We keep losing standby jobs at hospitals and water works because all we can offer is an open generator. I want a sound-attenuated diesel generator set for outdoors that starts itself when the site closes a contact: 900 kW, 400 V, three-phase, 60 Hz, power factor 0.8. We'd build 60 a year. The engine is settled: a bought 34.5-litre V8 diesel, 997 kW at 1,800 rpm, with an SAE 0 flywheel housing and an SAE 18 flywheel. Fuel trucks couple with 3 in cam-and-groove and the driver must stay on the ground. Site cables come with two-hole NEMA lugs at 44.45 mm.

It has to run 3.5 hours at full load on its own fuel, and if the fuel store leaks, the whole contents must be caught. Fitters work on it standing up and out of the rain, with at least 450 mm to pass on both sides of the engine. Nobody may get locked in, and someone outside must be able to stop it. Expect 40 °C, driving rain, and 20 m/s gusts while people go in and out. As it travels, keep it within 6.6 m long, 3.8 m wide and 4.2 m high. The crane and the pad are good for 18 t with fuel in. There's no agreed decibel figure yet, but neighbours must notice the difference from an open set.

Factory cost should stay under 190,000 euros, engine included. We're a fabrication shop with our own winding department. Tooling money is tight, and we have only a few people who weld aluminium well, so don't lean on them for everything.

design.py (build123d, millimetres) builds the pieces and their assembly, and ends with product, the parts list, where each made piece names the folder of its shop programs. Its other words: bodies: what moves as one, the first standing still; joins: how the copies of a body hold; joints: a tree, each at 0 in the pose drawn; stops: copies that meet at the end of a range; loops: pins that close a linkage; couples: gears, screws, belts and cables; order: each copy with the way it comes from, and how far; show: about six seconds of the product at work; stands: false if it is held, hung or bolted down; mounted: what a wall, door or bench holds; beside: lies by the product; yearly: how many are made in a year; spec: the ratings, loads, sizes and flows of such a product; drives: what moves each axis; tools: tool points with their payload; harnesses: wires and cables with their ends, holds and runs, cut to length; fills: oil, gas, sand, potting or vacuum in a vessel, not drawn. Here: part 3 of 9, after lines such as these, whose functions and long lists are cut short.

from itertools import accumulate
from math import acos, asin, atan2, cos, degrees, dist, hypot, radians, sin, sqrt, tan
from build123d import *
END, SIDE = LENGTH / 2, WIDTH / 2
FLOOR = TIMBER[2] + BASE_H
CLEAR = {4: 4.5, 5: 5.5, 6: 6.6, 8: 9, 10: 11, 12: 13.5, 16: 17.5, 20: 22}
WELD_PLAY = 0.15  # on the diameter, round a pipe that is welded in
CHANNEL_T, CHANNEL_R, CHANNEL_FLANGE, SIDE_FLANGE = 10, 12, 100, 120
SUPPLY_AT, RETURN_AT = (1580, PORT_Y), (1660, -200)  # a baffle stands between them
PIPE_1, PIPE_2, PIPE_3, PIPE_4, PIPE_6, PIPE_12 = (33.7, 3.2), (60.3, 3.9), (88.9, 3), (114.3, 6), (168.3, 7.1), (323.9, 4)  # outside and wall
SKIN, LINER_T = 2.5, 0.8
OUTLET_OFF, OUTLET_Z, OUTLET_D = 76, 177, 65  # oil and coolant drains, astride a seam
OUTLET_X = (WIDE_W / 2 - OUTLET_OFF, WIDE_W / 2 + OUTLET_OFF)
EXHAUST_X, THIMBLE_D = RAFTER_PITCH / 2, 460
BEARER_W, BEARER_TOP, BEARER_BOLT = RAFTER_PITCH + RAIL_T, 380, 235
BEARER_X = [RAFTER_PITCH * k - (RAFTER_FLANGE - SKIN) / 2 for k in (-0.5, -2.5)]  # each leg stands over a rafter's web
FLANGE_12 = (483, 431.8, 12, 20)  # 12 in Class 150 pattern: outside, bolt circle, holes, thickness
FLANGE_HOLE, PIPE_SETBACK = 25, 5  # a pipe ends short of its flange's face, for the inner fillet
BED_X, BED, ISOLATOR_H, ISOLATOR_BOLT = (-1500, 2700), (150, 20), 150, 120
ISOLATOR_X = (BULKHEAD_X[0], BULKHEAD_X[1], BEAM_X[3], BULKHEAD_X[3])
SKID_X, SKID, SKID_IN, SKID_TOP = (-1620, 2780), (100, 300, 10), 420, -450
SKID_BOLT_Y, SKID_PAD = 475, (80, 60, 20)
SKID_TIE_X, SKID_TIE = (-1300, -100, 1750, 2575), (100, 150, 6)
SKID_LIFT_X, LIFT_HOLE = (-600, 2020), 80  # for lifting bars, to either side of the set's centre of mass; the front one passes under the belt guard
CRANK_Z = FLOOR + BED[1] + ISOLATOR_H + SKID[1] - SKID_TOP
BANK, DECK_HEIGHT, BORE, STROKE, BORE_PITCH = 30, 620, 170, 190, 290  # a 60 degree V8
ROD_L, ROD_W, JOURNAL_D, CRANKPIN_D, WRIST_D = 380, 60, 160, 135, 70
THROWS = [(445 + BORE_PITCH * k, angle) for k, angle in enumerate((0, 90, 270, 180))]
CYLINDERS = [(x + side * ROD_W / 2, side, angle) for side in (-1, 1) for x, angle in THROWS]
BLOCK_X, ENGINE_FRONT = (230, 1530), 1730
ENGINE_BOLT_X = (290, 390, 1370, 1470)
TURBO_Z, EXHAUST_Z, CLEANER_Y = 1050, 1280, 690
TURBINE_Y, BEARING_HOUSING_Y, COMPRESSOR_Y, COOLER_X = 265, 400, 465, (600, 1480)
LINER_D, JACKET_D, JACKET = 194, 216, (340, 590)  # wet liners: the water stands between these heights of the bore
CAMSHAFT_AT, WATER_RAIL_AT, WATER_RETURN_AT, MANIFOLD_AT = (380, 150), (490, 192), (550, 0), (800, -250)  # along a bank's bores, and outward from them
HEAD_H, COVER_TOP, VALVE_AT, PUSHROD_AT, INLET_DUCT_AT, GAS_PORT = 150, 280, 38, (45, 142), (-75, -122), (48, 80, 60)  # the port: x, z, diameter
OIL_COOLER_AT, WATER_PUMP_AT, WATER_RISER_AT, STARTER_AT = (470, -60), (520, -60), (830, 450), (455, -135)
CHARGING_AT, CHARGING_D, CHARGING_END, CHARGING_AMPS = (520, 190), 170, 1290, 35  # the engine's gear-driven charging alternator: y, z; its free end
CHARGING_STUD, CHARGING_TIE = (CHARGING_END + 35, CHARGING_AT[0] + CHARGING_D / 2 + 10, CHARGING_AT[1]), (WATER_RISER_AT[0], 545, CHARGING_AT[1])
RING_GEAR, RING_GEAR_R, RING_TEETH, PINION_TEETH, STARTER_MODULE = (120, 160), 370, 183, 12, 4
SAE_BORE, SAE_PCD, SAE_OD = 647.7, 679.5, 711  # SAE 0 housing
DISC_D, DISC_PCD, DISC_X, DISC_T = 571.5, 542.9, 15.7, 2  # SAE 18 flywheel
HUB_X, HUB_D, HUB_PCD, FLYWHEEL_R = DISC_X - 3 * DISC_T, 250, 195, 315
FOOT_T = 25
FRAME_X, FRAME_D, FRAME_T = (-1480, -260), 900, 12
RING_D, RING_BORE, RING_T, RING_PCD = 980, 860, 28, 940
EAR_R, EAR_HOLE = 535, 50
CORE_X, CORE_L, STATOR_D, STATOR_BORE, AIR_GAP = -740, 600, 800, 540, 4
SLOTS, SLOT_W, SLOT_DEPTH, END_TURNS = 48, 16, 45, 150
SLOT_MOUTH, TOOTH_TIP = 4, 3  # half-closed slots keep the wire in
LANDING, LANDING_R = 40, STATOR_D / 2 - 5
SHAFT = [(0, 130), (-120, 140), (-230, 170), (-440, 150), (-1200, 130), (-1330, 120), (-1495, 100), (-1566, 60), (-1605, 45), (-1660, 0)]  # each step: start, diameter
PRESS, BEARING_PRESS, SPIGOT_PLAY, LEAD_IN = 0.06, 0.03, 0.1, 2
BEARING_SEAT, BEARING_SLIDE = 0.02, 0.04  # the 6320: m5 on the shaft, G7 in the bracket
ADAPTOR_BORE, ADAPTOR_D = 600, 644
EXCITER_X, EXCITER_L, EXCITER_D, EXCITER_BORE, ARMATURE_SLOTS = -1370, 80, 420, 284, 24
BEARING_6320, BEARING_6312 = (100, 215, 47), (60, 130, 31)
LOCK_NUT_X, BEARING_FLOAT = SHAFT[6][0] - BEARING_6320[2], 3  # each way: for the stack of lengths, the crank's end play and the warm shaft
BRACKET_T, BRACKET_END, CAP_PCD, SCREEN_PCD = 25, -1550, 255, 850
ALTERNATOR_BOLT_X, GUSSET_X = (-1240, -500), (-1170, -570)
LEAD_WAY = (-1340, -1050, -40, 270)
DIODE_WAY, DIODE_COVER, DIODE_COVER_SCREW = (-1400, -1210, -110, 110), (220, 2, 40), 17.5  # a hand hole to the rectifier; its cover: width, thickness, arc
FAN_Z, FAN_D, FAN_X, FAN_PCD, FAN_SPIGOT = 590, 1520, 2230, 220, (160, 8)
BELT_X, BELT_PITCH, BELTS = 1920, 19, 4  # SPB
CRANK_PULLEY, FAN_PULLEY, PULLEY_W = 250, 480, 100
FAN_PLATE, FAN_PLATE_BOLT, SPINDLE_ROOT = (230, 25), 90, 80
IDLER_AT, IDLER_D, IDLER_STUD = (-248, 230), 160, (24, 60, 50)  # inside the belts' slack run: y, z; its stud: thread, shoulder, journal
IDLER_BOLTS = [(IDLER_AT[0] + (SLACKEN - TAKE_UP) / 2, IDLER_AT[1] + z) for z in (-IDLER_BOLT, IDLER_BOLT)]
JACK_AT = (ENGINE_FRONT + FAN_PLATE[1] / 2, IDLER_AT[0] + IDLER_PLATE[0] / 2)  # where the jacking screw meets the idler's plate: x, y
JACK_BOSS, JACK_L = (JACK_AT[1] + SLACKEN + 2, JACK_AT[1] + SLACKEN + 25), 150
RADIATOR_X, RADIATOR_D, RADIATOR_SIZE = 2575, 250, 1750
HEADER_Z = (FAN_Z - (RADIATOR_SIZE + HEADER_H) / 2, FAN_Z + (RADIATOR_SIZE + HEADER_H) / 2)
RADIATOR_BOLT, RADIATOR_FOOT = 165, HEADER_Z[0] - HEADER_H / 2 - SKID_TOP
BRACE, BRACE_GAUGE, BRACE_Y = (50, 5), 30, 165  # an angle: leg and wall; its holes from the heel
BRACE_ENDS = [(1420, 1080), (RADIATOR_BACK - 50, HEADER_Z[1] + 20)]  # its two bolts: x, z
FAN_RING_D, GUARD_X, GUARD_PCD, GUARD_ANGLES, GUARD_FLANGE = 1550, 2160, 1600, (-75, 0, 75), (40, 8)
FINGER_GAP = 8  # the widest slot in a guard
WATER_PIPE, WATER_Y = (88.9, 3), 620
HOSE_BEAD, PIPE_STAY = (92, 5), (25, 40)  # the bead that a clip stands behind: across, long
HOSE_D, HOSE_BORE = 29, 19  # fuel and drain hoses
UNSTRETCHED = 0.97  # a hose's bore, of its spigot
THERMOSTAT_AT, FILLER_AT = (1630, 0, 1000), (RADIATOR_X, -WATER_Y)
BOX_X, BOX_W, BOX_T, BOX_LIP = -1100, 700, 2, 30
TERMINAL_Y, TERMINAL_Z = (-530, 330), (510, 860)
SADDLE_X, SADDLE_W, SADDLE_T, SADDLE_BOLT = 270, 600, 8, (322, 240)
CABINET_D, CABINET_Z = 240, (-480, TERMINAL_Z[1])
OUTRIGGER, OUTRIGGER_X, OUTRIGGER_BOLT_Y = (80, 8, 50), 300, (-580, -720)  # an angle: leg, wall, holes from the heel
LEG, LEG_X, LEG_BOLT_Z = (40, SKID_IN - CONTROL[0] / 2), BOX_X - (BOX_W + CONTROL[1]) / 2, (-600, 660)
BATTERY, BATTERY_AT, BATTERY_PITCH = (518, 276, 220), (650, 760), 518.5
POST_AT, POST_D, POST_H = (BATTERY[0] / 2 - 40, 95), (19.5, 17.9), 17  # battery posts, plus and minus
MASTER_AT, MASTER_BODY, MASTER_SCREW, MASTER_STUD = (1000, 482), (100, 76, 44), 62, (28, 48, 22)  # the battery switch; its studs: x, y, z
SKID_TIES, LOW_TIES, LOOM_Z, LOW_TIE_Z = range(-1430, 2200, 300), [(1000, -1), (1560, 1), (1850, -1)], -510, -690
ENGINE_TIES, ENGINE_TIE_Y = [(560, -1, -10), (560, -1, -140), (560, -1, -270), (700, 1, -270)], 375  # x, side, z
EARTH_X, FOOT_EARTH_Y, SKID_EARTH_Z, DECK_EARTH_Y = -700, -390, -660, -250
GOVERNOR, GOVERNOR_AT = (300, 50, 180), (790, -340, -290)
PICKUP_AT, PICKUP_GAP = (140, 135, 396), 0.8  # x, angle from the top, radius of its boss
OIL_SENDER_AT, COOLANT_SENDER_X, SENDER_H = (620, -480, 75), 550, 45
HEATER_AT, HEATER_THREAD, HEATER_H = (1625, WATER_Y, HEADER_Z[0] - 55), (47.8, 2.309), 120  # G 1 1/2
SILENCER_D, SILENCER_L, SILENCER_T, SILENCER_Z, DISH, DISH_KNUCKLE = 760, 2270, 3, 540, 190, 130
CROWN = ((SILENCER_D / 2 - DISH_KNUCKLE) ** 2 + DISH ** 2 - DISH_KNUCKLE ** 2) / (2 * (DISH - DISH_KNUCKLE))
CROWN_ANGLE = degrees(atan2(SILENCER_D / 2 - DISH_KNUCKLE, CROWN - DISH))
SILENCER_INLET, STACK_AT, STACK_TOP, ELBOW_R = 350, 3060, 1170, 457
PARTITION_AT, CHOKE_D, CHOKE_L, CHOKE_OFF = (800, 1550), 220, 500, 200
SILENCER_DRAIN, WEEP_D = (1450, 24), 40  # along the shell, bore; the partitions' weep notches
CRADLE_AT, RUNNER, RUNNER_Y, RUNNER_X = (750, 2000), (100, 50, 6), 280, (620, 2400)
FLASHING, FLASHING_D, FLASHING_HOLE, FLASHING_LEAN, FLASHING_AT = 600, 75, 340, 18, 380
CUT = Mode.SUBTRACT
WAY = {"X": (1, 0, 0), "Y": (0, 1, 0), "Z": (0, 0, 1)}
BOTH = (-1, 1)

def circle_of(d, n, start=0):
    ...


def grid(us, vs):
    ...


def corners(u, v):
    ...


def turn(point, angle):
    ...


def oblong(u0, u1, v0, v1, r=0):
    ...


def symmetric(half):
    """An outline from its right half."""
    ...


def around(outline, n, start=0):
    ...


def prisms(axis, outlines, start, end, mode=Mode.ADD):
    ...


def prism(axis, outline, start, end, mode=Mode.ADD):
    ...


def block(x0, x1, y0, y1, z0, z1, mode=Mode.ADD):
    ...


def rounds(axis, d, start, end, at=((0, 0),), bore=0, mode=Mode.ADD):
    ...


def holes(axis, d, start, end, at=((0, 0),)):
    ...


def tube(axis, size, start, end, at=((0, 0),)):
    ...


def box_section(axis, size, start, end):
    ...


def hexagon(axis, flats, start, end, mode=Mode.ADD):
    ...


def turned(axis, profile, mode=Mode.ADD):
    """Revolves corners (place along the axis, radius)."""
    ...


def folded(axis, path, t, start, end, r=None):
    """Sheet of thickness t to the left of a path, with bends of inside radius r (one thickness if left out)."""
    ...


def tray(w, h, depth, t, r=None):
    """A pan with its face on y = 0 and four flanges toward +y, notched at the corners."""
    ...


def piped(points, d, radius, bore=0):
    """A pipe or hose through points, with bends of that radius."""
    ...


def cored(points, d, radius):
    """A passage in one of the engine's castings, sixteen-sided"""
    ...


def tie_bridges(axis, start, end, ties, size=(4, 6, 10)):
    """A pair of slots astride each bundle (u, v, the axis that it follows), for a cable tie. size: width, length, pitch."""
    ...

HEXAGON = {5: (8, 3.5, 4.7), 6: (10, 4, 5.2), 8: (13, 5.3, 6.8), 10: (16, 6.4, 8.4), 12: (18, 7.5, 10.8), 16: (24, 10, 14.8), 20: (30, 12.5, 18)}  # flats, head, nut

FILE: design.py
def make_dished_end(outlet=False):
    """A 2:1 head of crown and knuckle."""
    r = SILENCER_D / 2
    with BuildPart() as dish:
        with BuildSketch():
            with BuildLine():
                for t in (0, SILENCER_T):
                    CenterArc((DISH - CROWN, 0), CROWN - t, 0, CROWN_ANGLE)
                    CenterArc((0, r - DISH_KNUCKLE), DISH_KNUCKLE - t, CROWN_ANGLE, 90 - CROWN_ANGLE)
                Line((DISH - SILENCER_T, 0), (DISH, 0))
                Line((0, r - SILENCER_T), (0, r))
            make_face()
        revolve(axis=Axis.X)
        if outlet:
            holes("X", PIPE_12[0] + WELD_PLAY, 0, DISH)
    return dish.part


def make_partition():
    with BuildPart() as partition:
        rounds("X", SILENCER_D - 2 * SILENCER_T - WELD_PLAY, 0, SILENCER_T)
        holes("X", CHOKE_D + WELD_PLAY, 0, SILENCER_T, circle_of(2 * CHOKE_OFF, 2))
        holes("X", WEEP_D, 0, SILENCER_T, circle_of(SILENCER_D - 2 * SILENCER_T, 4)[2:])  # one lies lowest, either way that it is set
    return partition.part


def make_elbow():
    """A 12 in long-radius welding elbow, about its centre of bend."""
    with BuildPart() as elbow:
        with BuildSketch():
            with Locations((ELBOW_R, 0)):
                Circle(PIPE_12[0] / 2)
                Circle(PIPE_12[0] / 2 - PIPE_12[1], mode=CUT)
        revolve(axis=Axis.Y, revolution_arc=90)
    return elbow.part


def make_cradle():
    half = RUNNER_Y + RUNNER[0] / 2
    with BuildPart() as cradle:
        block(-5, 5, -half, half, RUNNER[1] - SILENCER_Z, -220)
        holes("X", SILENCER_D, -5, 5)
    return cradle.part


def make_runner():
    w, h, t = RUNNER
    with BuildPart() as runner:
        block(*RUNNER_X, -w / 2, w / 2, 0, h)
        block(*RUNNER_X, t - w / 2, w / 2 - t, t, h, CUT)
        holes("Z", CLEAR[16], 0, t, [(SILENCER_INLET + EXHAUST_X - x + side * BEARER_BOLT, 0) for x, side in grid(BEARER_X, BOTH)])
    return runner.part


def make_flashing():
    """On site it is bolted between the riser's flange and the silencer's, and caps the roof's curb."""
    with BuildPart() as flashing:
        tray(FLASHING, FLASHING, FLASHING_D, SKIN)
        holes("Y", FLASHING_HOLE, 0, SKIN)
        holes("Y", FLANGE_HOLE, 0, SKIN, circle_of(*FLANGE_12[1:3], 15))
    return flashing.part


# ================================================================ skid
RADIATOR_BOLT_X = (RADIATOR_X - RADIATOR_BOLT, RADIATOR_X + RADIATOR_BOLT)
BELT_GUARD_X = (ENGINE_FRONT + 5, GUARD_X - 9)
BELT_GUARD_BOLT_X = (BELT_GUARD_X[0] + 50, BELT_GUARD_X[1] - 50)


def make_skid_rail(side):
    """A folded channel about its top back corner, flanges outward."""
    (w, h, t), line = SKID, side * (SKID_BOLT_Y - SKID_IN)
    with BuildPart() as rail:
        folded("X", [(side * w, 0), (0, 0), (0, -h), (side * w, -h)][::side], t, *SKID_X, CHANNEL_R)
        holes("Z", CLEAR[20], -t, 0, grid((*ENGINE_BOLT_X, *ALTERNATOR_BOLT_X), [line]))
        holes("Z", CLEAR[16], -t, 0, grid(RADIATOR_BOLT_X, [line]))
        holes("Z", 8, -t, 0, grid(BELT_GUARD_BOLT_X, [line]) + [(MASTER_AT[0] + u * MASTER_SCREW, MASTER_AT[1] - SKID_IN) for u in BOTH if side > 0])
        holes("Z", CLEAR[20], -h, t - h, grid(ISOLATOR_X, [line]))
        holes("Y", LIFT_HOLE, 0, side * t, grid(SKID_LIFT_X, [-110]))
        holes("Y", CLEAR[10], 0, side * t, [(LEG_X, LEG_BOLT_Z[0] - SKID_TOP)])
        holes("Y", 12, 0, side * t, [(EARTH_X, SKID_EARTH_Z - SKID_TOP)])
        tie_bridges("Y", 0, side * t, [*((x, LOOM_Z - SKID_TOP, "X") for x in SKID_TIES), *((x, LOW_TIE_Z - SKID_TOP, "Z") for x, s in LOW_TIES if s == side)], (t, t, 2 * t))
    return rail.part


def make_skid_pad(pitch=0):
    """Welded under a rail's top flange, which it stiffens; a foot's bolt, or its two at that pitch, are tapped into it."""
    l, w, t = SKID_PAD
    with BuildPart() as pad:
        block(-l / 2, pitch + l / 2, -w / 2, w / 2, 0, t)
        holes("Z", 20, 0, t, grid({0, pitch}, [0]))
    return pad.part


def make_skid_tie():
    with BuildPart() as tie:
        box_section("Y", SKID_TIE, -SKID_IN, SKID_IN)
    return tie.part


def angle_section(leg, wall):
    return [(0, 0), (leg, 0), (leg, wall), (wall, wall), (wall, leg), (0, leg)]


def make_outrigger():
    (leg, wall, gauge), root = OUTRIGGER, SKID_IN + SKID[2]
    with BuildPart() as arm:
        prism("Y", angle_section(leg, wall), root + TERMINAL_Y[0] - CABINET_D, 0)
        holes("X", 10, 0, wall, [(root + y, gauge) for y in OUTRIGGER_BOLT_Y])
    return arm.part


def make_isolator():
    """A housed twin-spring mount under load; its springs are plain tubes"""
    with BuildPart() as mount:
        prism("Z", oblong(-145, 145, -65, 65, 15), 0, 12)
        holes("Z", CLEAR[16], 0, 12, [(side * ISOLATOR_BOLT, 0) for side in BOTH])
        rounds("Z", 84, 12, ISOLATOR_H - 30, circle_of(92, 2), bore=56)
        prism("Z", oblong(-95, 95, -55, 55, 20), 12, 35)
        prism("Z", oblong(-95, 95, -55, 55, 20), ISOLATOR_H - 45, ISOLATOR_H)
        holes("Z", 20, ISOLATOR_H - 40, ISOLATOR_H)
    return mount.part


# ================================================================ engine, one bought unit
SUMP_TAP = (-290, -800)  # the drain valves' hose tails: y, z
DRAIN_VALVE_Y = SUMP_TAP[0] + 60
COOLANT_DRAIN = [*((HEATER_AT[0], y, z) for y, z in ((WATER_Y - 30, -380), (340, -380), (340, -670), (DRAIN_VALVE_Y, -670))), (OUTLET_X[1], DRAIN_VALVE_Y, -670)]
FUEL_TAP = (-560, -150)  # the transfer pump's hose tails: y, z
PUMP_INLET_X, WEB_T = 1800, 45
PICKUP_REACH = PICKUP_AT[2] - RING_GEAR_R - PICKUP_GAP


def bank(along, out, side=1):
    """A point of a cylinder bank in (y, z): along the bore from the crank, and outward from it."""
    y, z = turn((out, along), -BANK)
    return (side * y, z)


def sender_seats():
    """Of the speed pickup, the oil pressure sender and the coolant sender."""
    x, angle, r = PICKUP_AT
    return [Rot(angle, 0, 0) * Pos(x, 0, r), Pos(*OIL_SENDER_AT) * Rot(0, -90, 0), Pos(COOLANT_SENDER_X, *bank(480, 240, -1)) * Rot(90 + BANK, 0, 0)]


def decks():
    """Where the heads sit, each with its y outward."""
    return [Rot(-side * BANK, 0, 0) * Pos(x, 0, DECK_HEIGHT) * Rot(0, 0, 90 - 90 * side) for x, side, _ in CYLINDERS]


def down_the_bores(d, low, high, at=((0, 0),), mode=CUT):
    with Locations(*[deck * Pos(*p, (low + high) / 2 - DECK_HEIGHT) for deck in decks() for p in at]):
        Cylinder(d / 2, high - low, mode=mode)


def toothed(teeth):
    """A starter gear, with straight flanks"""
    r, m = STARTER_MODULE * teeth / 2, STARTER_MODULE
    return sum(around([(r - 1.25 * m, -m), (r + m, -0.4 * m), (r + m, 0.4 * m), (r - 1.25 * m, m)], teeth), [])


def crankcase():
    rear, front = BLOCK_X
    prism("X", symmetric([(330, -300), (345, 60, 200), (*bank(400, 235), 40), (*bank(560, 235), 30), bank(DECK_HEIGHT, 175), bank(DECK_HEIGHT, -170), (110, 530, 20)]), rear, front)
    turned("X", [(0, 0), (0, SAE_OD / 2), (25, SAE_OD / 2), (45, 390), (200, 390), (rear, 340), (rear, 0)])  # flywheel housing
    prism("X", symmetric([(330, -300), (400, -200, 60), (400, 150, 80), (520, 330, 90), (420, 620, 90), (200, 790, 60)]), front, ENGINE_FRONT)  # gear case
    prism("X", symmetric([(270, -620, 45), (305, -320), (330, -320), (330, -300)]), rear - 40, front)  # sump
    prism("X", symmetric([(150, 300), (200, 700), (CLEANER_Y + 100, 780), (CLEANER_Y + 100, 900)]), 70, 85)  # the air cleaners' bracket
    for side in BOTH:
        for xs in (ENGINE_BOLT_X[:2], ENGINE_BOLT_X[2:]):  # feet
            block(xs[0] - 40, xs[1] + 40, side * 335, side * 520, SKID_TOP, SKID_TOP + FOOT_T)
            block(xs[0] - 40, xs[1] + 40, side * 325, side * 365, SKID_TOP, -200)
            prism("X", [(side * 360, SKID_TOP), (side * 515, SKID_TOP), (side * 515, SKID_TOP + FOOT_T), (side * 360, -260)], sum(xs) / 2 - 10, sum(xs) / 2 + 10)
        covers = [(x, -80) for x, s, _ in CYLINDERS if s == side]
        rounds("Y", 200, side * 300, side * 354, covers)
        rounds("Y", 16, side * 354, side * 362, [(x + u, z + v) for x, z in covers for u, v in circle_of(168, 6)])
        block(-380, 85, side * (CLEANER_Y - 100), side * (CLEANER_Y + 100), 825, 900)
        prism("X", oblong(side * 200, side * 320, 650, 880, 45), front, front + 25)  # lifting eye
    holes("X", 420, -380, 85, [(side * CLEANER_Y, TURBO_Z) for side in BOTH])
    holes("X", 50, 70, front + 25, [(side * 260, 820) for side in BOTH])


def charging_alternator():
    """Flanged to a drive on the gear case; its minus is the engine's iron."""
    front, (y, z), (stud_x, stud_y, _), (tie_x, tie_y, _) = BLOCK_X[1], CHARGING_AT, CHARGING_STUD, CHARGING_TIE
    prism("X", oblong(y - 150, y + 95, z - 95, z + 95, 90), front, front + 120)
    rounds("X", CHARGING_D - 16, CHARGING_END, front, [CHARGING_AT])
    rounds("X", CHARGING_D, CHARGING_END + 70, front - 70, [CHARGING_AT])
    holes("X", 8, CHARGING_END, CHARGING_END + 20, [(y + u, z + v) for u, v in circle_of(120, 12)])
    rounds("Y", 24, y, stud_y, [(stud_x, z)])
    rounds("Y", 8, stud_y, stud_y + 14, [(stud_x, z)])
    prism("Y", [(stud_x + u, z + v) for u, v in circle_of(15, 6)], stud_y + 3, stud_y + 10)
    block(tie_x - 8, tie_x + 8, WATER_RISER_AT[1] + 42, tie_y, z - 10, z + 10)
    holes("Z", 10, z - 10, z + 10, [(tie_x, tie_y - 9)])

def engine_accessories():
    rear, front = BLOCK_X
    prism("X", oblong(300, 540, -230, -40, 70), RING_GEAR[0] - 15, rear)  # the starter's reduction gear
    rounds("X", 170, 720, front, [OIL_COOLER_AT])
    for x in (740, 1440):
        rounds("X", 200, x, x + 30, [OIL_COOLER_AT])
    rounds("Y", 90, 330, OIL_COOLER_AT[0], grid((910, 1200), OIL_COOLER_AT[1:]))
    rounds("Z", 90, OIL_COOLER_AT[1], 365, [WATER_RISER_AT])
    rounds("X", 260, front, ENGINE_FRONT - 20, [WATER_PUMP_AT])
    charging_alternator()
    prism("Z", oblong(front + 30, ENGINE_FRONT - 40, WATER_Y - 60, WATER_Y + 60, 14), HEATER_AT[2], WATER_PUMP_AT[1])  # the pump's inlet
    rounds("X", WATER_PIPE[0], front + 100, PUMP_INLET_X, [(WATER_Y, HEADER_Z[0])])
    prism("X", oblong(-170, 170, 760, 910, 30), front + 20, ENGINE_FRONT - 20)  # thermostat housing
    rounds("Z", WATER_PIPE[0], 900, THERMOSTAT_AT[2], [THERMOSTAT_AT[:2]])
    prism("Z", oblong(OIL_SENDER_AT[0], 1180, -560, -290, 45), 40, 110)  # oil filter head
    prism("Z", oblong(1240, front + 40, -600, -330, 45), 200, 260)  # fuel filter head
    rounds("Z", 45, 260, 330, [(1380, -550)])  # priming pump
    prism("X", oblong(-600, -360, FUEL_TAP[1] + 40, 30, 25), front + 10, ENGINE_FRONT - 10)  # fuel transfer pump
    rounds("Z", HOSE_BORE, FUEL_TAP[1], FUEL_TAP[1] + 40, [(at[0], FUEL_TAP[0]) for at in (SUPPLY_AT, RETURN_AT)], bore=14)
    piped([(1630, -540, 20), (1630, -540, 230), (front + 30, -540, 230)], 20, 45)
    piped([(1690, -540, 20), (1690, -540, 400), (1690, -470, 400)], 20, 45)
    rounds("X", 28, rear + 80, front, [bank(600, 204, side) for side in BOTH])  # fuel rails
    rounds("Y", 70, -385, -320, [(1160, -265)])  # oil filler and dipstick
    rounds("Y", 86, -405, -385, [(1160, -265)])
    piped([(1240, -290, -380), (1240, -390, -380), (1240, -390, -230)], 14, 50)
    rounds("Y", 44, -394, -386, [(1240, -212)], bore=28)
    rounds("Z", 36, SUMP_TAP[1] - 20, -600, [(OUTLET_X[0], DRAIN_VALVE_Y)])  # the oil's drain valve, in the sump's floor
    rounds("Z", 36, SUMP_TAP[1] - 20, COOLANT_DRAIN[-1][2] + 20, [(OUTLET_X[1], DRAIN_VALVE_Y)])  # the coolant's, piped from the pump's inlet
    piped(COOLANT_DRAIN, 25, 60)
    for x in (500, 1400):  # the pipe's hangers
        block(x - 15, x + 15, DRAIN_VALVE_Y - 3, DRAIN_VALVE_Y + 3, COOLANT_DRAIN[-1][2], -615)
    rounds("X", HOSE_BEAD[0], PUMP_INLET_X - HOSE_BEAD[1], PUMP_INLET_X, [(WATER_Y, HEADER_Z[0])])
    rounds("Z", HOSE_BEAD[0], THERMOSTAT_AT[2] - HOSE_BEAD[1], THERMOSTAT_AT[2], [THERMOSTAT_AT[:2]])
    rounds("Y", HOSE_BORE, SUMP_TAP[0], DRAIN_VALVE_Y, grid(OUTLET_X, [SUMP_TAP[1]]), bore=14)
    prisms("Y", [oblong(x - 10, x + 90, -730, -710, 8) for x in OUTLET_X], SUMP_TAP[0] + 40, SUMP_TAP[0] + 45)
    block(ENGINE_FRONT, ENGINE_FRONT + 28, *JACK_BOSS, IDLER_AT[1] - 25, IDLER_AT[1] + 25)  # the belts' jacking screw
    block(GOVERNOR_AT[0] - 130, GOVERNOR_AT[0] + 130, GOVERNOR_AT[1], -325, -320, -220)
    for x, side, z in ENGINE_TIES:
        block(x - 8, x + 8, side * 325, side * ENGINE_TIE_Y, z - 10, z + 10)
        holes("X", 10, x - 8, x + 8, [(side * (ENGINE_TIE_Y - 9), z)])


def water_ways():
    """From the pump through the oil cooler to a rail on each bank, round the liners, and up to the thermostat."""
    (rear, front), outlet = BLOCK_X, THERMOSTAT_AT[0]
    holes("X", 76, front + 60, PUMP_INLET_X, [(WATER_Y, HEADER_Z[0])])
    holes("Z", 90, HEADER_Z[0] - 30, WATER_PUMP_AT[1] - 12, [HEATER_AT[:2]])
    cored(COOLANT_DRAIN, 18, 60)
    holes("X", 230, front + 40, ENGINE_FRONT - 40, [WATER_PUMP_AT])
    holes("X", 140, 780, front + 50, [OIL_COOLER_AT])
    holes("Z", 70, OIL_COOLER_AT[1], 350, [WATER_RISER_AT])
    holes("Y", 56, -bank(*WATER_RAIL_AT)[0], bank(*WATER_RAIL_AT)[0], [(rear + 42, bank(*WATER_RAIL_AT)[1])])
    for side in BOTH:
        holes("X", 60, rear + 12, front - 60, [bank(*WATER_RAIL_AT, side)])
        cored([(THROWS[0][0], *bank(*WATER_RETURN_AT, side)), (outlet, *bank(*WATER_RETURN_AT, side)), (outlet, side * 90, 830)], 64, 70)
    with Locations(*[deck * Pos(0, 145, WATER_RAIL_AT[0] - DECK_HEIGHT) * Rot(90, 0, 0) for deck in decks()]):
        Cylinder(20, 95, mode=CUT)
    down_the_bores(JACKET_D, *JACKET)
    down_the_bores(LINER_D, *JACKET, mode=Mode.ADD)
    prism("X", oblong(-150, 150, 800, 890, 20), front + 40, ENGINE_FRONT - 40, CUT)
    holes("Z", 76, 820, THERMOSTAT_AT[2], [THERMOSTAT_AT[:2]])


def camshafts():
    """One in each bank, with its pushrods."""
    (rear, front), shafts, rods = BLOCK_X, [bank(*CAMSHAFT_AT, side) for side in BOTH], [(side * PUSHROD_AT[0], PUSHROD_AT[1]) for side in BOTH]
    holes("X", 76, rear + 80, front - 20, shafts)
    down_the_bores(24, CAMSHAFT_AT[0], DECK_HEIGHT, rods)
    rounds("X", 48, rear + 80, front - 20, shafts)
    for x, side, angle in CYLINDERS:
        for u, lag in zip(BOTH, (0, 110)):
            lobe = Vector(bank(*CAMSHAFT_AT, side)) + turn((6, 0), angle / 2 + lag)
            rounds("X", 62, x + u * PUSHROD_AT[0] - 15, x + u * PUSHROD_AT[0] + 15, [lobe])
    down_the_bores(14, CAMSHAFT_AT[0], DECK_HEIGHT, rods, Mode.ADD)


def make_engine_block():
    (rear, front), pinion = BLOCK_X, Vector(STARTER_AT).normalized() * STARTER_MODULE * (RING_TEETH + PINION_TEETH) / 2
    with BuildPart() as engine:
        crankcase()
        engine_accessories()
        with Locations(*sender_seats()):
            Cylinder(18, 10, align=(Align.CENTER, Align.CENTER, Align.MAX))
            Hole(8, 50)
        water_ways()
        camshafts()
        prism("X", symmetric([(30, 330), (100, 440, 20), (100, 505, 20)]), rear + 85, front - 15, CUT)  # charge air, from the aftercooler to each head
        block(COOLER_X[0] + 40, COOLER_X[1] - 40, -60, 60, 500, 535, CUT)
        down_the_bores(56, 400, DECK_HEIGHT, [INLET_DUCT_AT])
        turned("X", [(0, 0), (0, SAE_BORE / 2), (45, SAE_BORE / 2), (75, RING_GEAR_R + 5), (170, RING_GEAR_R + 5), (170, 0)], CUT)
        holes("X", 66, RING_GEAR[0], 200, [pinion])
        prism("X", [(pinion.X + u, pinion.Y + v) for u, v in toothed(PINION_TEETH)], RING_GEAR[1] + 3, 200)  # withdrawn
        holes("X", JOURNAL_D + 0.2, 0, ENGINE_FRONT)
        prism("X", symmetric([(262, -612, 38), (296, -320)]), rear - 30, front - 10, CUT)
        for x, _ in THROWS:  # crank chambers, between the main bearings' walls
            prism("X", symmetric([(285, -330), (300, 90, 80), (120, 240, 60)]), x - ROD_W - WEB_T - 2, x + ROD_W + WEB_T + 2, CUT)
        piped([(front - 5, 0, -400), (880, 0, -400), (880, 0, -590)], 60, 90, 52)  # the oil pump's suction pipe
        down_the_bores(BORE, 200, DECK_HEIGHT)
        holes("Z", HEATER_THREAD[0], HEATER_AT[2], HEADER_Z[0], [HEATER_AT[:2]])
        holes("Z", 18, -700, -600, [(OUTLET_X[0], DRAIN_VALVE_Y)])
        holes("Y", 12, *JACK_BOSS, [(JACK_AT[0], IDLER_AT[1])])
        holes("X", 16, ENGINE_FRONT - 32, ENGINE_FRONT, IDLER_BOLTS)
        holes("Z", CLEAR[20], SKID_TOP, SKID_TOP + FOOT_T, grid(ENGINE_BOLT_X, (-SKID_BOLT_Y, SKID_BOLT_Y)))
        holes("X", 12, 0, 28, circle_of(SAE_PCD, 16, 11.25))
        holes("X", 16, ENGINE_FRONT - 32, ENGINE_FRONT, [(y, FAN_Z + z) for y, z in corners(FAN_PLATE_BOLT, FAN_PLATE_BOLT)])
    return engine.part


def grooved(d):
    """The rim of a four-groove SPB pulley."""
    grooves = [BELT_X + BELT_PITCH * (k - (BELTS - 1) / 2) for k in range(BELTS)]
    return [(BELT_X - PULLEY_W / 2, d / 2), *((x + u, d / 2 - v) for x in grooves for u, v in ((-8.15, 0), (-2, 18), (2, 18), (8.15, 0))), (BELT_X + PULLEY_W / 2, d / 2)]


def make_crankshaft():
    """Flywheel and ring gear, four counterweighted throws, damper and pulley."""
    with BuildPart() as crank:
        turned("X", [(55, 0), (55, 150), (DISC_X, 150), (DISC_X, DISC_D / 2), (7, DISC_D / 2), (7, FLYWHEEL_R), (160, FLYWHEEL_R), (160, JOURNAL_D / 2), (ENGINE_FRONT + 35, JOURNAL_D / 2),
                     (ENGINE_FRONT + 35, 230), (ENGINE_FRONT + 110, 230), (ENGINE_FRONT + 110, 90), (BELT_X - PULLEY_W / 2, 90), *grooved(CRANK_PULLEY), (BELT_X + PULLEY_W / 2, 0)])
        prism("X", toothed(RING_TEETH), *RING_GEAR)
        holes("X", 16, DISC_X, DISC_X + 32, circle_of(DISC_PCD, 6))
        for x, angle in THROWS:
            prism("X", [turn(p, angle) for p in symmetric([(75, -180, 60), (165, -105, 25), (95, 20), (85, 180, 75)])], x - ROD_W - WEB_T, x + ROD_W + WEB_T)
            holes("X", 500, x - ROD_W, x + ROD_W)
            rounds("X", CRANKPIN_D, x - ROD_W, x + ROD_W, [turn((0, STROKE / 2), angle)])
    return crank.part


def make_connecting_rod():
    half = ROD_W / 2 - 0.2
    with BuildPart() as rod:
        prism("X", symmetric([(40, 0), (27, ROD_L)]), -20, 20)
        rounds("X", CRANKPIN_D + 55, -half, half)
        rounds("X", WRIST_D + 35, -half, half, [(0, ROD_L)])
        for side in BOTH:
            prism("X", symmetric([(22, 115, 12), (16, ROD_L - 75, 12)]), side * 7, side * 20, CUT)
        holes("X", CRANKPIN_D + 0.2, -half, half)
        holes("X", WRIST_D + 0.2, -half, half, [(0, ROD_L)])
    return rod.part


def make_piston():
    """About its wrist pin, with three ring grooves and the combustion bowl."""
    r, crown = BORE / 2 - 0.15, DECK_HEIGHT - ROD_L - STROKE / 2 - 5
    grooves = [p for z in (crown - 55, crown - 40, crown - 25) for p in ((z, r), (z, r - 6), (z + 5, r - 6), (z + 5, r))]
    with BuildPart() as piston:
        turned("Z", [(-75, 0), (-75, r), *grooves, (crown, r), (crown, 65), (crown - 22, 50), (crown - 8, 0)])
        block(-ROD_W / 2, ROD_W / 2, -66, 66, -75, 62, CUT)
        rounds("X", WRIST_D, -ROD_W / 2, ROD_W / 2)
    return piston.part


def make_cylinder_head():
    """Two inlet and two exhaust valves round a unit injector, with their springs, bridges and rockers under the cover."""
    (x, z, port), (rod_x, rod_y), valves = GAS_PORT, PUSHROD_AT, corners(VALVE_AT, VALVE_AT)
    with BuildPart() as head:
        prism("Z", oblong(-105, 105, -135, 168, 35), HEAD_H, COVER_TOP)
        fillet(head.edges().group_by(Axis.Z)[-1], 10)
        prism("Z", oblong(-100, 100, -130, 163, 30), HEAD_H, COVER_TOP - 7, CUT)
        prism("Z", oblong(-138, 138, -160, 175, 20), 0, HEAD_H)
        rounds("Z", 18, COVER_TOP, COVER_TOP + 8, grid((-60, 60), (-90, 120)))
        prisms("Z", [[(a + u, b + v) for u, v in circle_of(30, 6, 30)] for a, b in grid((-122, 122), (-135, -45, 55, 150))], HEAD_H, HEAD_H + 16)
        holes("Z", 52, 6, z, valves)
        holes("Y", port, -160, VALVE_AT + 28, [(x, z)])
        holes("Y", port, INLET_DUCT_AT[1] - 20, VALVE_AT + 28, [(-x, z)])
        holes("Z", 56, 0, z + 20, [INLET_DUCT_AT])
        rounds("Z", 10, 0, 218, valves)
        rounds("Z", 42, HEAD_H, 202, valves)
        rounds("Z", 46, 202, 208, valves)
        rounds("Z", 30, HEAD_H, 240)
        block(-20, 20, 62, 98, HEAD_H, 245)
        rounds("X", 30, -65, 65, [(80, 245)])
        for side in BOTH:
            holes("Z", 24, 0, HEAD_H, [(side * rod_x, rod_y)])
            rounds("Z", 14, 0, 240, [(side * rod_x, rod_y)])
            prism("Z", oblong(side * VALVE_AT - 11, side * VALVE_AT + 11, -50, 50, 8), 216, 230)
            prism("X", [(-10, 228), (80, 222, 60), (rod_y + 10, 234), (rod_y + 10, 250), (80, 268, 60), (-10, 244)], side * rod_x - 12, side * rod_x + 12)
    return head.part


def make_head_bank():
    """One bank's heads, with the water jumpers between them."""
    head, n = make_cylinder_head(), len(THROWS)
    with BuildPart() as heads:
        with GridLocations(BORE_PITCH, 0, n, 1):
            add(head)
        with Locations((0, 130, HEAD_H / 2)), GridLocations(BORE_PITCH, 0, n - 1, 1):
            Cylinder(18, 30, rotation=(0, 90, 0))
    return heads.part


def volute(y, d, w, mode=Mode.ADD):
    """A turbocharger's housing or its room, as a plain disc"""
    with BuildSketch(Plane((EXHAUST_X, y, TURBO_Z))) as sketch:
        Rectangle(d, w)
        chamfer(sketch.vertices(), 0.3 * w)
        split(bisect_by=Plane.YZ)
    revolve(sketch.sketch, Axis((EXHAUST_X, y, TURBO_Z), WAY["Y"]), mode=mode)


def make_engine_exhaust():
    """Two manifolds, the turbines and their common outlet, in their banded heat blankets."""
    (d, pcd, n, _), shaft, (port_x, port_z, port), (main_y, main_z) = FLANGE_12, [(EXHAUST_X, TURBO_Z)], GAS_PORT, bank(*MANIFOLD_AT)
    branches = [[(x + side * port_x, *bank(*p, side)) for p in ((DECK_HEIGHT + port_z, -160), (DECK_HEIGHT + port_z, MANIFOLD_AT[1]), MANIFOLD_AT)] for x, side, _ in CYLINDERS]
    mains, half, low, (high, far) = [(side * main_y, main_z) for side in BOTH], port / 2 + 12, DECK_HEIGHT + port_z, MANIFOLD_AT
    elbow = [(low - half, -160, 0), (low - half, far - half, 55 + half), (high, far - half, 0), (high, far + half, 0), (low + half, far + half, 55 - half), (low + half, -160, 0)]
    uptakes = [Plane((EXHAUST_X - 20, side * main_y, main_z), z_dir=(0, side * (TURBINE_Y - main_y), TURBO_Z - 100 - main_z)) for side in BOTH]
    with BuildPart() as exhaust:
        rounds("X", 120, EXHAUST_X - 85, COOLER_X[1], mains)
        for x, _ in THROWS:
            rounds("X", 126, x + 137, x + 153, mains)
        with Locations(*uptakes):
            Cylinder(50, 155, align=(Align.CENTER, Align.CENTER, Align.MIN))
        for side in BOTH:
            volute(side * TURBINE_Y, 300, 140)
            rounds("Y", 130, side * TURBINE_Y, side * BEARING_HOUSING_Y, shaft)
        for x, side, _ in CYLINDERS:
            prism("X", [(*bank(along, out, side), r) for along, out, r in elbow], x + side * port_x - half, x + side * port_x + half)
        rounds("Y", 210, -TURBINE_Y, TURBINE_Y, shaft)
        rounds("Z", PIPE_12[0], TURBO_Z - 115, EXHAUST_Z, [(EXHAUST_X, 0)])
        rounds("Z", d, EXHAUST_Z - 25, EXHAUST_Z, [(EXHAUST_X, 0)])
        holes("X", 96, EXHAUST_X - 73, COOLER_X[1] - 12, mains)
        with Locations(*uptakes):
            Cylinder(40, 155, align=(Align.CENTER, Align.CENTER, Align.MIN), mode=CUT)
        for branch in branches:
            cored(branch, port, 55)
        for side in BOTH:
            volute(side * TURBINE_Y, 260, 100, CUT)
        holes("Z", 300, TURBO_Z - 80, EXHAUST_Z, [(EXHAUST_X, 0)])
        holes("Y", 150, -TURBINE_Y, TURBINE_Y, shaft)
        holes("Z", 20, EXHAUST_Z - 25, EXHAUST_Z, [(EXHAUST_X + u, v) for u, v in circle_of(pcd, n, 15)])
    return exhaust.part


def make_engine_intake():
    """Compressors, charge pipes, and the aftercooler in the vee with its water tubes; the crankcase's fumes are led back to one inlet."""
    (x0, x1), high = COOLER_X, TURBO_Z + 95
    inlets = [[(EXHAUST_X, side * COMPRESSOR_Y, TURBO_Z), (EXHAUST_X, side * CLEANER_Y, TURBO_Z), (60, side * CLEANER_Y, TURBO_Z)] for side in BOTH]
    outlets = [[(EXHAUST_X, side * COMPRESSOR_Y, high), (760, side * COMPRESSOR_Y, high), (760, side * 130, high - 25)] for side in BOTH]
    with BuildPart() as intake:
        prism("X", symmetric([(85, 530), (85, 900), (165, 930, 15), (165, 1210, 30)]), x0, x1)
        prism("Z", oblong(x0 - 18, x1 + 18, -183, 183, 20), 980, 1004)
        rounds("Z", 14, 1004, 1012, grid(range(x0 + 40, x1, 100), (-174, 174)))
        prisms("Z", [oblong(x, x + 12, -130, 130, 5) for x in range(x0 + 74, x1, 120)], 1200, 1220)
        for side, inlet, outlet in zip(BOTH, inlets, outlets):
            volute(side * COMPRESSOR_Y, 320, 2 * (COMPRESSOR_Y - BEARING_HOUSING_Y))
            piped(outlet, 110, 160)
            piped(inlet, 180, 130)
            rounds("X", 194, 90, 145, [inlet[-1][1:]])  # hose sleeves
            rounds("X", 122, 480, 570, [outlet[0][1:]])
        piped([(200, 0, 390), (200, 0, 720), (200, CLEANER_Y - 10, 720), (200, CLEANER_Y - 10, TURBO_Z)], 40, 120)
        rounds("Z", 56, 480, 590, [(200, 0)])  # the breather's oil trap
        prism("X", symmetric([(70, 530), (70, 910), (135, 945), (135, 1195, 15)]), x0 + 15, x1 - 15, CUT)
        prisms("X", [oblong(y - 5, y + 5, 660, 890) for y in range(-50, 51, 20)], x0, x1)
        for side, inlet, outlet in zip(BOTH, inlets, outlets):
            volute(side * COMPRESSOR_Y, 300, 110, CUT)
            cored(outlet, 98, 160)
            cored(inlet, 168, 130)
            rounds("Y", 36, side * (BRACE_Y - 45), side * BRACE_Y, BRACE_ENDS[:1])
            holes("Y", 12, side * (BRACE_Y - 30), side * BRACE_Y, BRACE_ENDS[:1])
    return intake.part


def make_air_cleaner():
    """The air enters through the lid, and passes inward through a paper element."""
    with BuildPart() as cleaner:
        turned("X", [(0, 84), (0, 187), (-23, 210), (-480, 210), (-480, 220), (-520, 220), (-560, 120), (-560, 0), (-545, 0), (-545, 120), (-512, 206), (-25, 206), (-4, 185), (-4, 84)])
        rounds("X", 290, -545, -4, bore=200)
        holes("X", 44, -560, -500, circle_of(352, 18))
    return cleaner.part


def make_filters(d, length, pitch, count):
    """A row of spin-on cans on their seat plate."""
    half = pitch * (count - 1) / 2
    with BuildPart() as cans:
        rounds("Z", d, -length, 0, [(pitch * k - half, 0) for k in range(count)])
        fillet(cans.edges().group_by(Axis.Z)[0], 15)
        block(-half, half, -d / 4, d / 4, -5, 0)
    return cans.part


STARTER_PLUS, STARTER_MINUS, STARTER_TAB = (280, 50, 100), (430, 0, 0), (270, 15, 105)  # the faces under its cables' lugs, and the pilot relay's tab


def make_starter():
    with BuildPart() as starter:
        turned("X", [(0, 0), (0, 75), (90, 75), (90, 68), (420, 68, 12), (420, 0)])
        rounds("X", 76, 90, STARTER_TAB[0], [(35, 92)])
        for x, y, z in (STARTER_PLUS, STARTER_MINUS):
            rounds("X", 26, x - 10, x, [(y, z)])
        holes("X", 12, STARTER_PLUS[0] - 18, STARTER_PLUS[0], [STARTER_PLUS[1:]])
        rounds("X", 12, STARTER_MINUS[0], STARTER_MINUS[0] + 18)
        hexagon("X", HEXAGON[12][0], STARTER_MINUS[0] + 4, STARTER_MINUS[0] + 15)
    return starter.part


STUD_FUSE_L = 40


def make_stud_fuse():
    """Its stud screws into the plus terminal and clamps the battery cable's lug."""
    with BuildPart() as fuse:
        hexagon("Z", HEXAGON[12][0], 0, 12)
        rounds("Z", 17, 12, STUD_FUSE_L)
        rounds("Z", 12, -15, 0)
    return fuse.part


GOVERNOR_SOCKET = (-100, -GOVERNOR[1] / 2, -GOVERNOR[2] / 2)


def make_governor():
    (w, d, h), (x, y, z) = GOVERNOR, GOVERNOR_SOCKET
    with BuildPart() as governor:
        prism("Y", oblong(-w / 2, w / 2, -h / 2, h / 2, 15), -d, 0)
        prisms("Y", [oblong(u, u + 10, 25 - h / 2, h / 2 - 25) for u in range(-125, 120, 20)], -d, 8 - d, CUT)
        block(x - 17, x + 17, y - 8.2, y + 8.2, z, z + 14, CUT)  # for a Deutsch DT plug of 12 ways
        block(x - 12, x + 12, y - 1, y + 1, z + 4, z + 14)
    return governor.part


def make_sender(reach):
    """M16 x 1.5, with a socket for a Deutsch DT plug."""
    with BuildPart() as sender:
        turned("Z", [(-reach, 0), (-reach, 8), (0, 8), (0, 11.5), (SENDER_H, 11.5), (SENDER_H, 0)])
        hexagon("Z", 24, 0, 10)
        block(-5.7, 5.7, -8.2, 8.2, SENDER_H - 14, SENDER_H, CUT)
        block(-3, 3, -1, 1, SENDER_H - 14, SENDER_H - 4)  # its wedge lock
    return sender.part


def make_jacket_heater():
    r = HEATER_THREAD[0] / 2
    with BuildPart() as heater:
        turned("Z", [(-15, 0), (-15, r), (20, r), (20, 45), (95, 45, 8), (95, 12), (HEATER_H, 12, 4), (HEATER_H, 0)])
        hexagon("Z", 60, 0, 20)
        rounds("Z", 8.5, -280, 0, circle_of(30, 6))
    return heater.part


CLAMP_MOUTH = (50, 0, 11)


def post(d, mode=Mode.ADD):
    """A battery post, taper 1 in 9."""
    Cone(d / 2, (d - POST_H / 9) / 2, POST_H, align=(Align.CENTER, Align.CENTER, Align.MIN), mode=mode)


def make_post_clamp(d):
    """Under its insulating boot, which folds back for the spanner."""
    top = POST_H + 8
    with BuildPart() as clamp:
        prism("Z", oblong(-32, 22, -26, 26, 8), 1, top)
        block(0, CLAMP_MOUTH[0], -12, 12, 1, top)
        prism("Z", oblong(-30, 20, -24, 24, 6), 1, top - 2, CUT)
        prism("Z", oblong(-28, 18, -15, 15, 8), 1, POST_H)
        rounds("X", 19, 14, CLAMP_MOUTH[0], [CLAMP_MOUTH[1:]])
        block(-28, 0, -1, 1, 0, POST_H, CUT)
        rounds("Y", 8, -22, 22, [(-18, 9)])
        post(d, CUT)
    return clamp.part


def make_drain_hose():
    start, low = CRANK_Z + SUMP_TAP[1] - FLOOR, 16
    with BuildPart() as hose:
        piped([(0, SUMP_TAP[0] + 35, start), (0, -580, start), (0, -780, low), (0, -1080, low), (0, -1320, OUTLET_Z), (0, 85 - SIDE, OUTLET_Z)], HOSE_D, 150, UNSTRETCHED * HOSE_BORE)
    return hose.part


def make_fuel_hose():
    top, over = CRANK_Z + FUEL_TAP[1] - FLOOR + 35, FUEL_TAP[0] - SUPPLY_AT[1]
    with BuildPart() as hose:
        piped([(0, 0, 75), (0, 0, 400), (0, over, top - 150), (0, over, top)], HOSE_D, 150, UNSTRETCHED * HOSE_BORE)
    return hose.part


def make_return_hose():
    """It rises inside the skid, and crosses over the rail to the pump."""
    top, over = CRANK_Z + FUEL_TAP[1] - FLOOR + 35, FUEL_TAP[0] - RETURN_AT[1]
    with BuildPart() as hose:
        piped([(0, 0, 75), (0, 0, 170), (0, -90, 480), (0, over, top - 150), (0, over, top)], HOSE_D, 150, UNSTRETCHED * HOSE_BORE)
    return hose.part


def make_battery():
    l, w, h = BATTERY
    with BuildPart() as battery:
        prism("Z", oblong(-l / 2, l / 2, -w / 2, w / 2, 12), 0, h)
        chamfer(battery.edges().group_by(Axis.Z)[0], 4)
        rounds("Z", 28, h, h + 4, grid(range(-200, 151, 70), [60]))
        for side, d in zip(BOTH, POST_D):
            with Locations((POST_AT[0], side * POST_AT[1], h)):
                post(d)
    return battery.part


BATTERY_BOLT = BATTERY_PITCH + 30


def make_battery_tray():
    with BuildPart() as pan:
        tray(2 * BATTERY_PITCH + 6.5, BATTERY[1] + 7, 40, 3)
    return pan.part


def make_battery_bar():
    with BuildPart() as bar:
        block(-BATTERY_BOLT - 20, BATTERY_BOLT + 20, -20, 20, 0, 10)
        holes("Z", CLEAR[10], 0, 10, circle_of(2 * BATTERY_BOLT, 2))
    return bar.part


def make_battery_switch():
    """Surface-mounted, with two M10 studs in its side."""
    (w, d, h), (x, y, z) = MASTER_BODY, MASTER_STUD
    with BuildPart() as switch:
        prism("Z", oblong(-w / 2, w / 2, -d / 2, d / 2, 8), 0, h)
        fillet(switch.edges().group_by(Axis.Z)[-1], 4)
        prism("Z", oblong(-MASTER_SCREW - 12, MASTER_SCREW + 12, -14, 14, 10), 0, 6)
        holes("Z", CLEAR[8], 0, 6, circle_of(2 * MASTER_SCREW, 2))
        holes("Z", 20.1, h - 20, h)
        for u in (-x, x):
            rounds("Y", 24, d / 2, y, [(u, z)])
            rounds("Y", 10, y, y + 16, [(u, z)])
            prism("Y", [(u + a, z + b) for a, b in circle_of(18.5, 6)], y + 4, y + 12)
    return switch.part


def make_battery_knob():
    with BuildPart() as knob:
        turned("Z", [(-19, 0), (-19, 10), (0, 10), (0, 30), (8, 30, 3), (8, 0)])
        prism("Z", oblong(-30, 30, -7, 7, 6), 8, 30)
    return knob.part


# ================================================================ alternator
def half_closed(gap, bottom, w):
    """A slot from the air gap's radius to its bottom, with a narrow mouth between the tooth tips."""
    way = 1 if bottom > gap else -1
    half = [(gap - way, SLOT_MOUTH / 2), (gap + way * TOOTH_TIP, SLOT_MOUTH / 2), (gap + way * TOOTH_TIP, w / 2), (bottom, w / 2)]
    return [*half, *((u, -v) for u, v in reversed(half))]


def make_stator_core():
    r, half = STATOR_BORE / 2, CORE_L / 2
    with BuildPart() as core:
        rounds("X", STATOR_D, -half, half, bore=STATOR_BORE)
        prisms("X", around(half_closed(r, r + SLOT_DEPTH, SLOT_W), SLOTS), -half, half, CUT)
        prisms("X", around(oblong(LANDING_R, STATOR_D / 2 + 5, -LANDING / 2 - 0.2, LANDING / 2 + 0.2), 6), -half, half, CUT)
    return core.part


def make_slot_winding(r0, r1, r2, w, slots, length, ends):
    """The room of a winding: sides in the slots from r0 to r1, and end turns out to r2."""
    half, gap = length / 2, ends / 8
    with BuildPart() as winding:
        prisms("X", around(oblong(r0 + 1, r1, -w / 2, w / 2), slots), -half - gap, half + gap)
        for side in BOTH:
            turned("X", [(side * (half + gap), r0), (side * (half + ends), r0, gap), (side * (half + ends), r2, gap), (side * (half + gap), r2)])
    return winding.part


def make_stator_winding():
    r = STATOR_BORE / 2
    return make_slot_winding(r + 2, r + SLOT_DEPTH, r + 75, SLOT_W, SLOTS, CORE_L, END_TURNS)


def make_landing_bar():
    """Six of these carry the core in the frame, with air between them."""
    with BuildPart() as bar:
        block(-CORE_L / 2, CORE_L / 2, 0, 45, -LANDING / 2, LANDING / 2)
        rounds("X", FRAME_D - 2 * FRAME_T, -CORE_L / 2, CORE_L / 2, [(-LANDING_R, 0)], mode=Mode.INTERSECT)
    return bar.part


DIODE_WAY_X = sum(DIODE_WAY[:2]) / 2
DIODE_COVER_SEATS = [Rot(side * DIODE_COVER_SCREW - 90, 0, 0) * Pos(0, 0, FRAME_D / 2 + DIODE_COVER[1]) for side in BOTH]


def make_frame_shell():
    with BuildPart() as shell:
        tube("X", (FRAME_D, FRAME_T), FRAME_X[0] + RING_T, FRAME_X[1] - RING_T)
        prism("Z", oblong(*LEAD_WAY, 25), 0, FRAME_D, CUT)
        prism("Y", oblong(*DIODE_WAY, 25), 0, FRAME_D, CUT)
        with Locations(*[Pos(DIODE_WAY_X, 0, 0) * seat for seat in DIODE_COVER_SEATS]):
            Cylinder(3, 3 * FRAME_T, mode=CUT)
    return shell.part


def make_diode_cover():
    w, t, arc = DIODE_COVER
    with BuildPart() as cover:
        with BuildSketch(Plane.XY.rotated((-arc / 2, 0, 0))):
            with Locations((0, (FRAME_D + t) / 2)):
                Rectangle(w, t)
        revolve(axis=Axis.X, revolution_arc=arc)
        with Locations(*DIODE_COVER_SEATS):
            Cylinder(CLEAR[6] / 2, 10, mode=CUT)
    return cover.part


def make_frame_ring():
    """Faced and bored after welding; the alternator is lifted by its ears."""
    with BuildPart() as ring:
        rounds("X", RING_D, 0, RING_T, bore=RING_BORE)
        for angle in (45, 135):
            prism("X", [turn(p, angle) for p in ((450, -90), (EAR_R + 55, -45, 40), (EAR_R + 55, 45, 40), (450, 90))], 0, RING_T)
            holes("X", EAR_HOLE, 0, RING_T, [turn((EAR_R, 0), angle)])
        holes("X", 16, 0, RING_T, circle_of(RING_PCD, 8, 22.5))
    return ring.part


def make_alternator_foot():
    half = (ALTERNATOR_BOLT_X[1] - ALTERNATOR_BOLT_X[0]) / 2
    with BuildPart() as foot:
        block(-half - 50, half + 50, -125, 45, 0, FOOT_T)
        holes("Z", CLEAR[20], 0, FOOT_T, circle_of(2 * half, 2))
        holes("Z", 12, 0, FOOT_T, [(sum(ALTERNATOR_BOLT_X) / 2 - EARTH_X, -FOOT_EARTH_Y - SKID_BOLT_Y)])
    return foot.part


def make_foot_gusset():
    sole = SKID_TOP + FOOT_T
    with BuildPart() as gusset:
        prism("X", [(220, sole), (510, sole), (510, sole + 30), (450, -100), (220, -100)], -10, 10)
        holes("X", FRAME_D, -10, 10)
    return gusset.part


def make_box_saddle():
    top = TERMINAL_Z[0]
    with BuildPart() as saddle:
        folded("Y", [(BOX_W / 2 - SADDLE_X - 5, top), (0, top), (0, 300)], SADDLE_T, -SADDLE_W / 2, SADDLE_W / 2, 10)
        holes("X", FRAME_D, 0, SADDLE_T)
        holes("Z", 10, top - SADDLE_T, top, [(SADDLE_BOLT[0] - SADDLE_X, side * SADDLE_BOLT[1]) for side in BOTH])
    return saddle.part


def make_saddle_side():
    with BuildPart() as plate:
        block(-SADDLE_X, SADDLE_X, 0, 5, sqrt((FRAME_D / 2) ** 2 - (SADDLE_W / 2 - 5) ** 2) - TERMINAL_Z[0], 0)
    return plate.part


BAND_X, BAND_SCREW, BAND_W, BAND_T, BAND_ARC = -130, 84, 188, 1.5, 177
BAND_SLOT, BAND_SLOT_ANGLES = (FINGER_GAP, 160), [a + 2 * k for a in (-60, 0, 60) for k in range(-9, 10)]
SAE_FLANGE, SAE_SPIGOT, RING_SPIGOT = 20, 5, 6
RUN_OUT = (15, 2.5)  # behind each of the adaptor's flanges the barrel is turned under its cast skin: length, depth


def spigot(face, d, length, play=SPIGOT_PLAY):
    """A centring lip on a flange's face, from its root to its lead-in."""
    r, tip = (d - play) / 2, face + length
    return [(face, r), (tip - length / abs(length), r), (tip, r - 1)]


def adaptor_windows(r0, r1, mode):
    with BuildSketch(*[Plane.XY.rotated((30 + 60 * k, 0, 0)).offset(r0) for k in range(6)]) as windows:
        with Locations((BAND_X, 0)):
            RectangleRounded(170, 200, 20)
    for face in windows.sketch.faces():
        extrude(face, r1 - r0, mode=mode)


def run_out(x, way, blend):
    """From a flange's back at x, that way along the adaptor's barrel."""
    (length, depth), r = RUN_OUT, ADAPTOR_D / 2
    return [(x, r - depth, blend), (x + way * length, r - depth), (x + way * length, r)]


def make_adaptor():
    """From the SAE 0 housing to the frame; the cooling air leaves by its six windows."""
    face, r, bore = FRAME_X[1], ADAPTOR_D / 2, ADAPTOR_BORE / 2
    with BuildPart() as adaptor:
        turned("X", [(SAE_SPIGOT, bore), *spigot(0, SAE_BORE, SAE_SPIGOT)[::-1], (0, SAE_OD / 2), (-SAE_FLANGE, SAE_OD / 2),
                     *run_out(-SAE_FLANGE, -1, 5), *run_out(face + BRACKET_T, 1, 8)[::-1],
                     (face + BRACKET_T, RING_D / 2), (face, RING_D / 2), *spigot(face, RING_BORE, -RING_SPIGOT), (face - RING_SPIGOT, bore)])
        adaptor_windows(250, r + 10, CUT)
        holes("X", CLEAR[12], -SAE_FLANGE, 0, circle_of(SAE_PCD, 16, 11.25))
        holes("X", CLEAR[16], face, face + BRACKET_T, circle_of(RING_PCD, 8, 22.5))
        with Locations(*[Rot(a + side * BAND_SCREW - 90, 0, 0) * Pos(BAND_X, 0, r) for a in (0, 180) for side in BOTH]):
            Cylinder(3, 32, mode=CUT)
    return adaptor.part


def make_outlet_band():
    r, (w, length) = ADAPTOR_D / 2, BAND_SLOT
    with BuildPart() as band:
        with BuildSketch(Plane.XY.rotated((-BAND_ARC / 2, 0, 0))):
            with Locations((0, r + BAND_T / 2)):
                Rectangle(BAND_W, BAND_T)
        revolve(axis=Axis.X, revolution_arc=BAND_ARC)
        prisms("X", [[turn(p, a) for p in oblong(r - 5, r + 5, -w / 2, w / 2)] for a in BAND_SLOT_ANGLES], -length / 2, length / 2, CUT)
        with Locations(*[Rot(side * BAND_SCREW - 90, 0, 0) * Pos(0, 0, r) for side in BOTH]):
            Cylinder(CLEAR[6] / 2, 10, mode=CUT)
    return band.part


BRACKET_BACK, BEARING_SHOULDER, HOUSING_D = FRAME_X[0] - BRACKET_T, SHAFT[6][0] + BEARING_FLOAT, BEARING_6320[1] + BEARING_SLIDE
EXCITER_STOP, EXCITER_MOUTH = (EXCITER_X + side * EXCITER_L / 2 for side in BOTH)
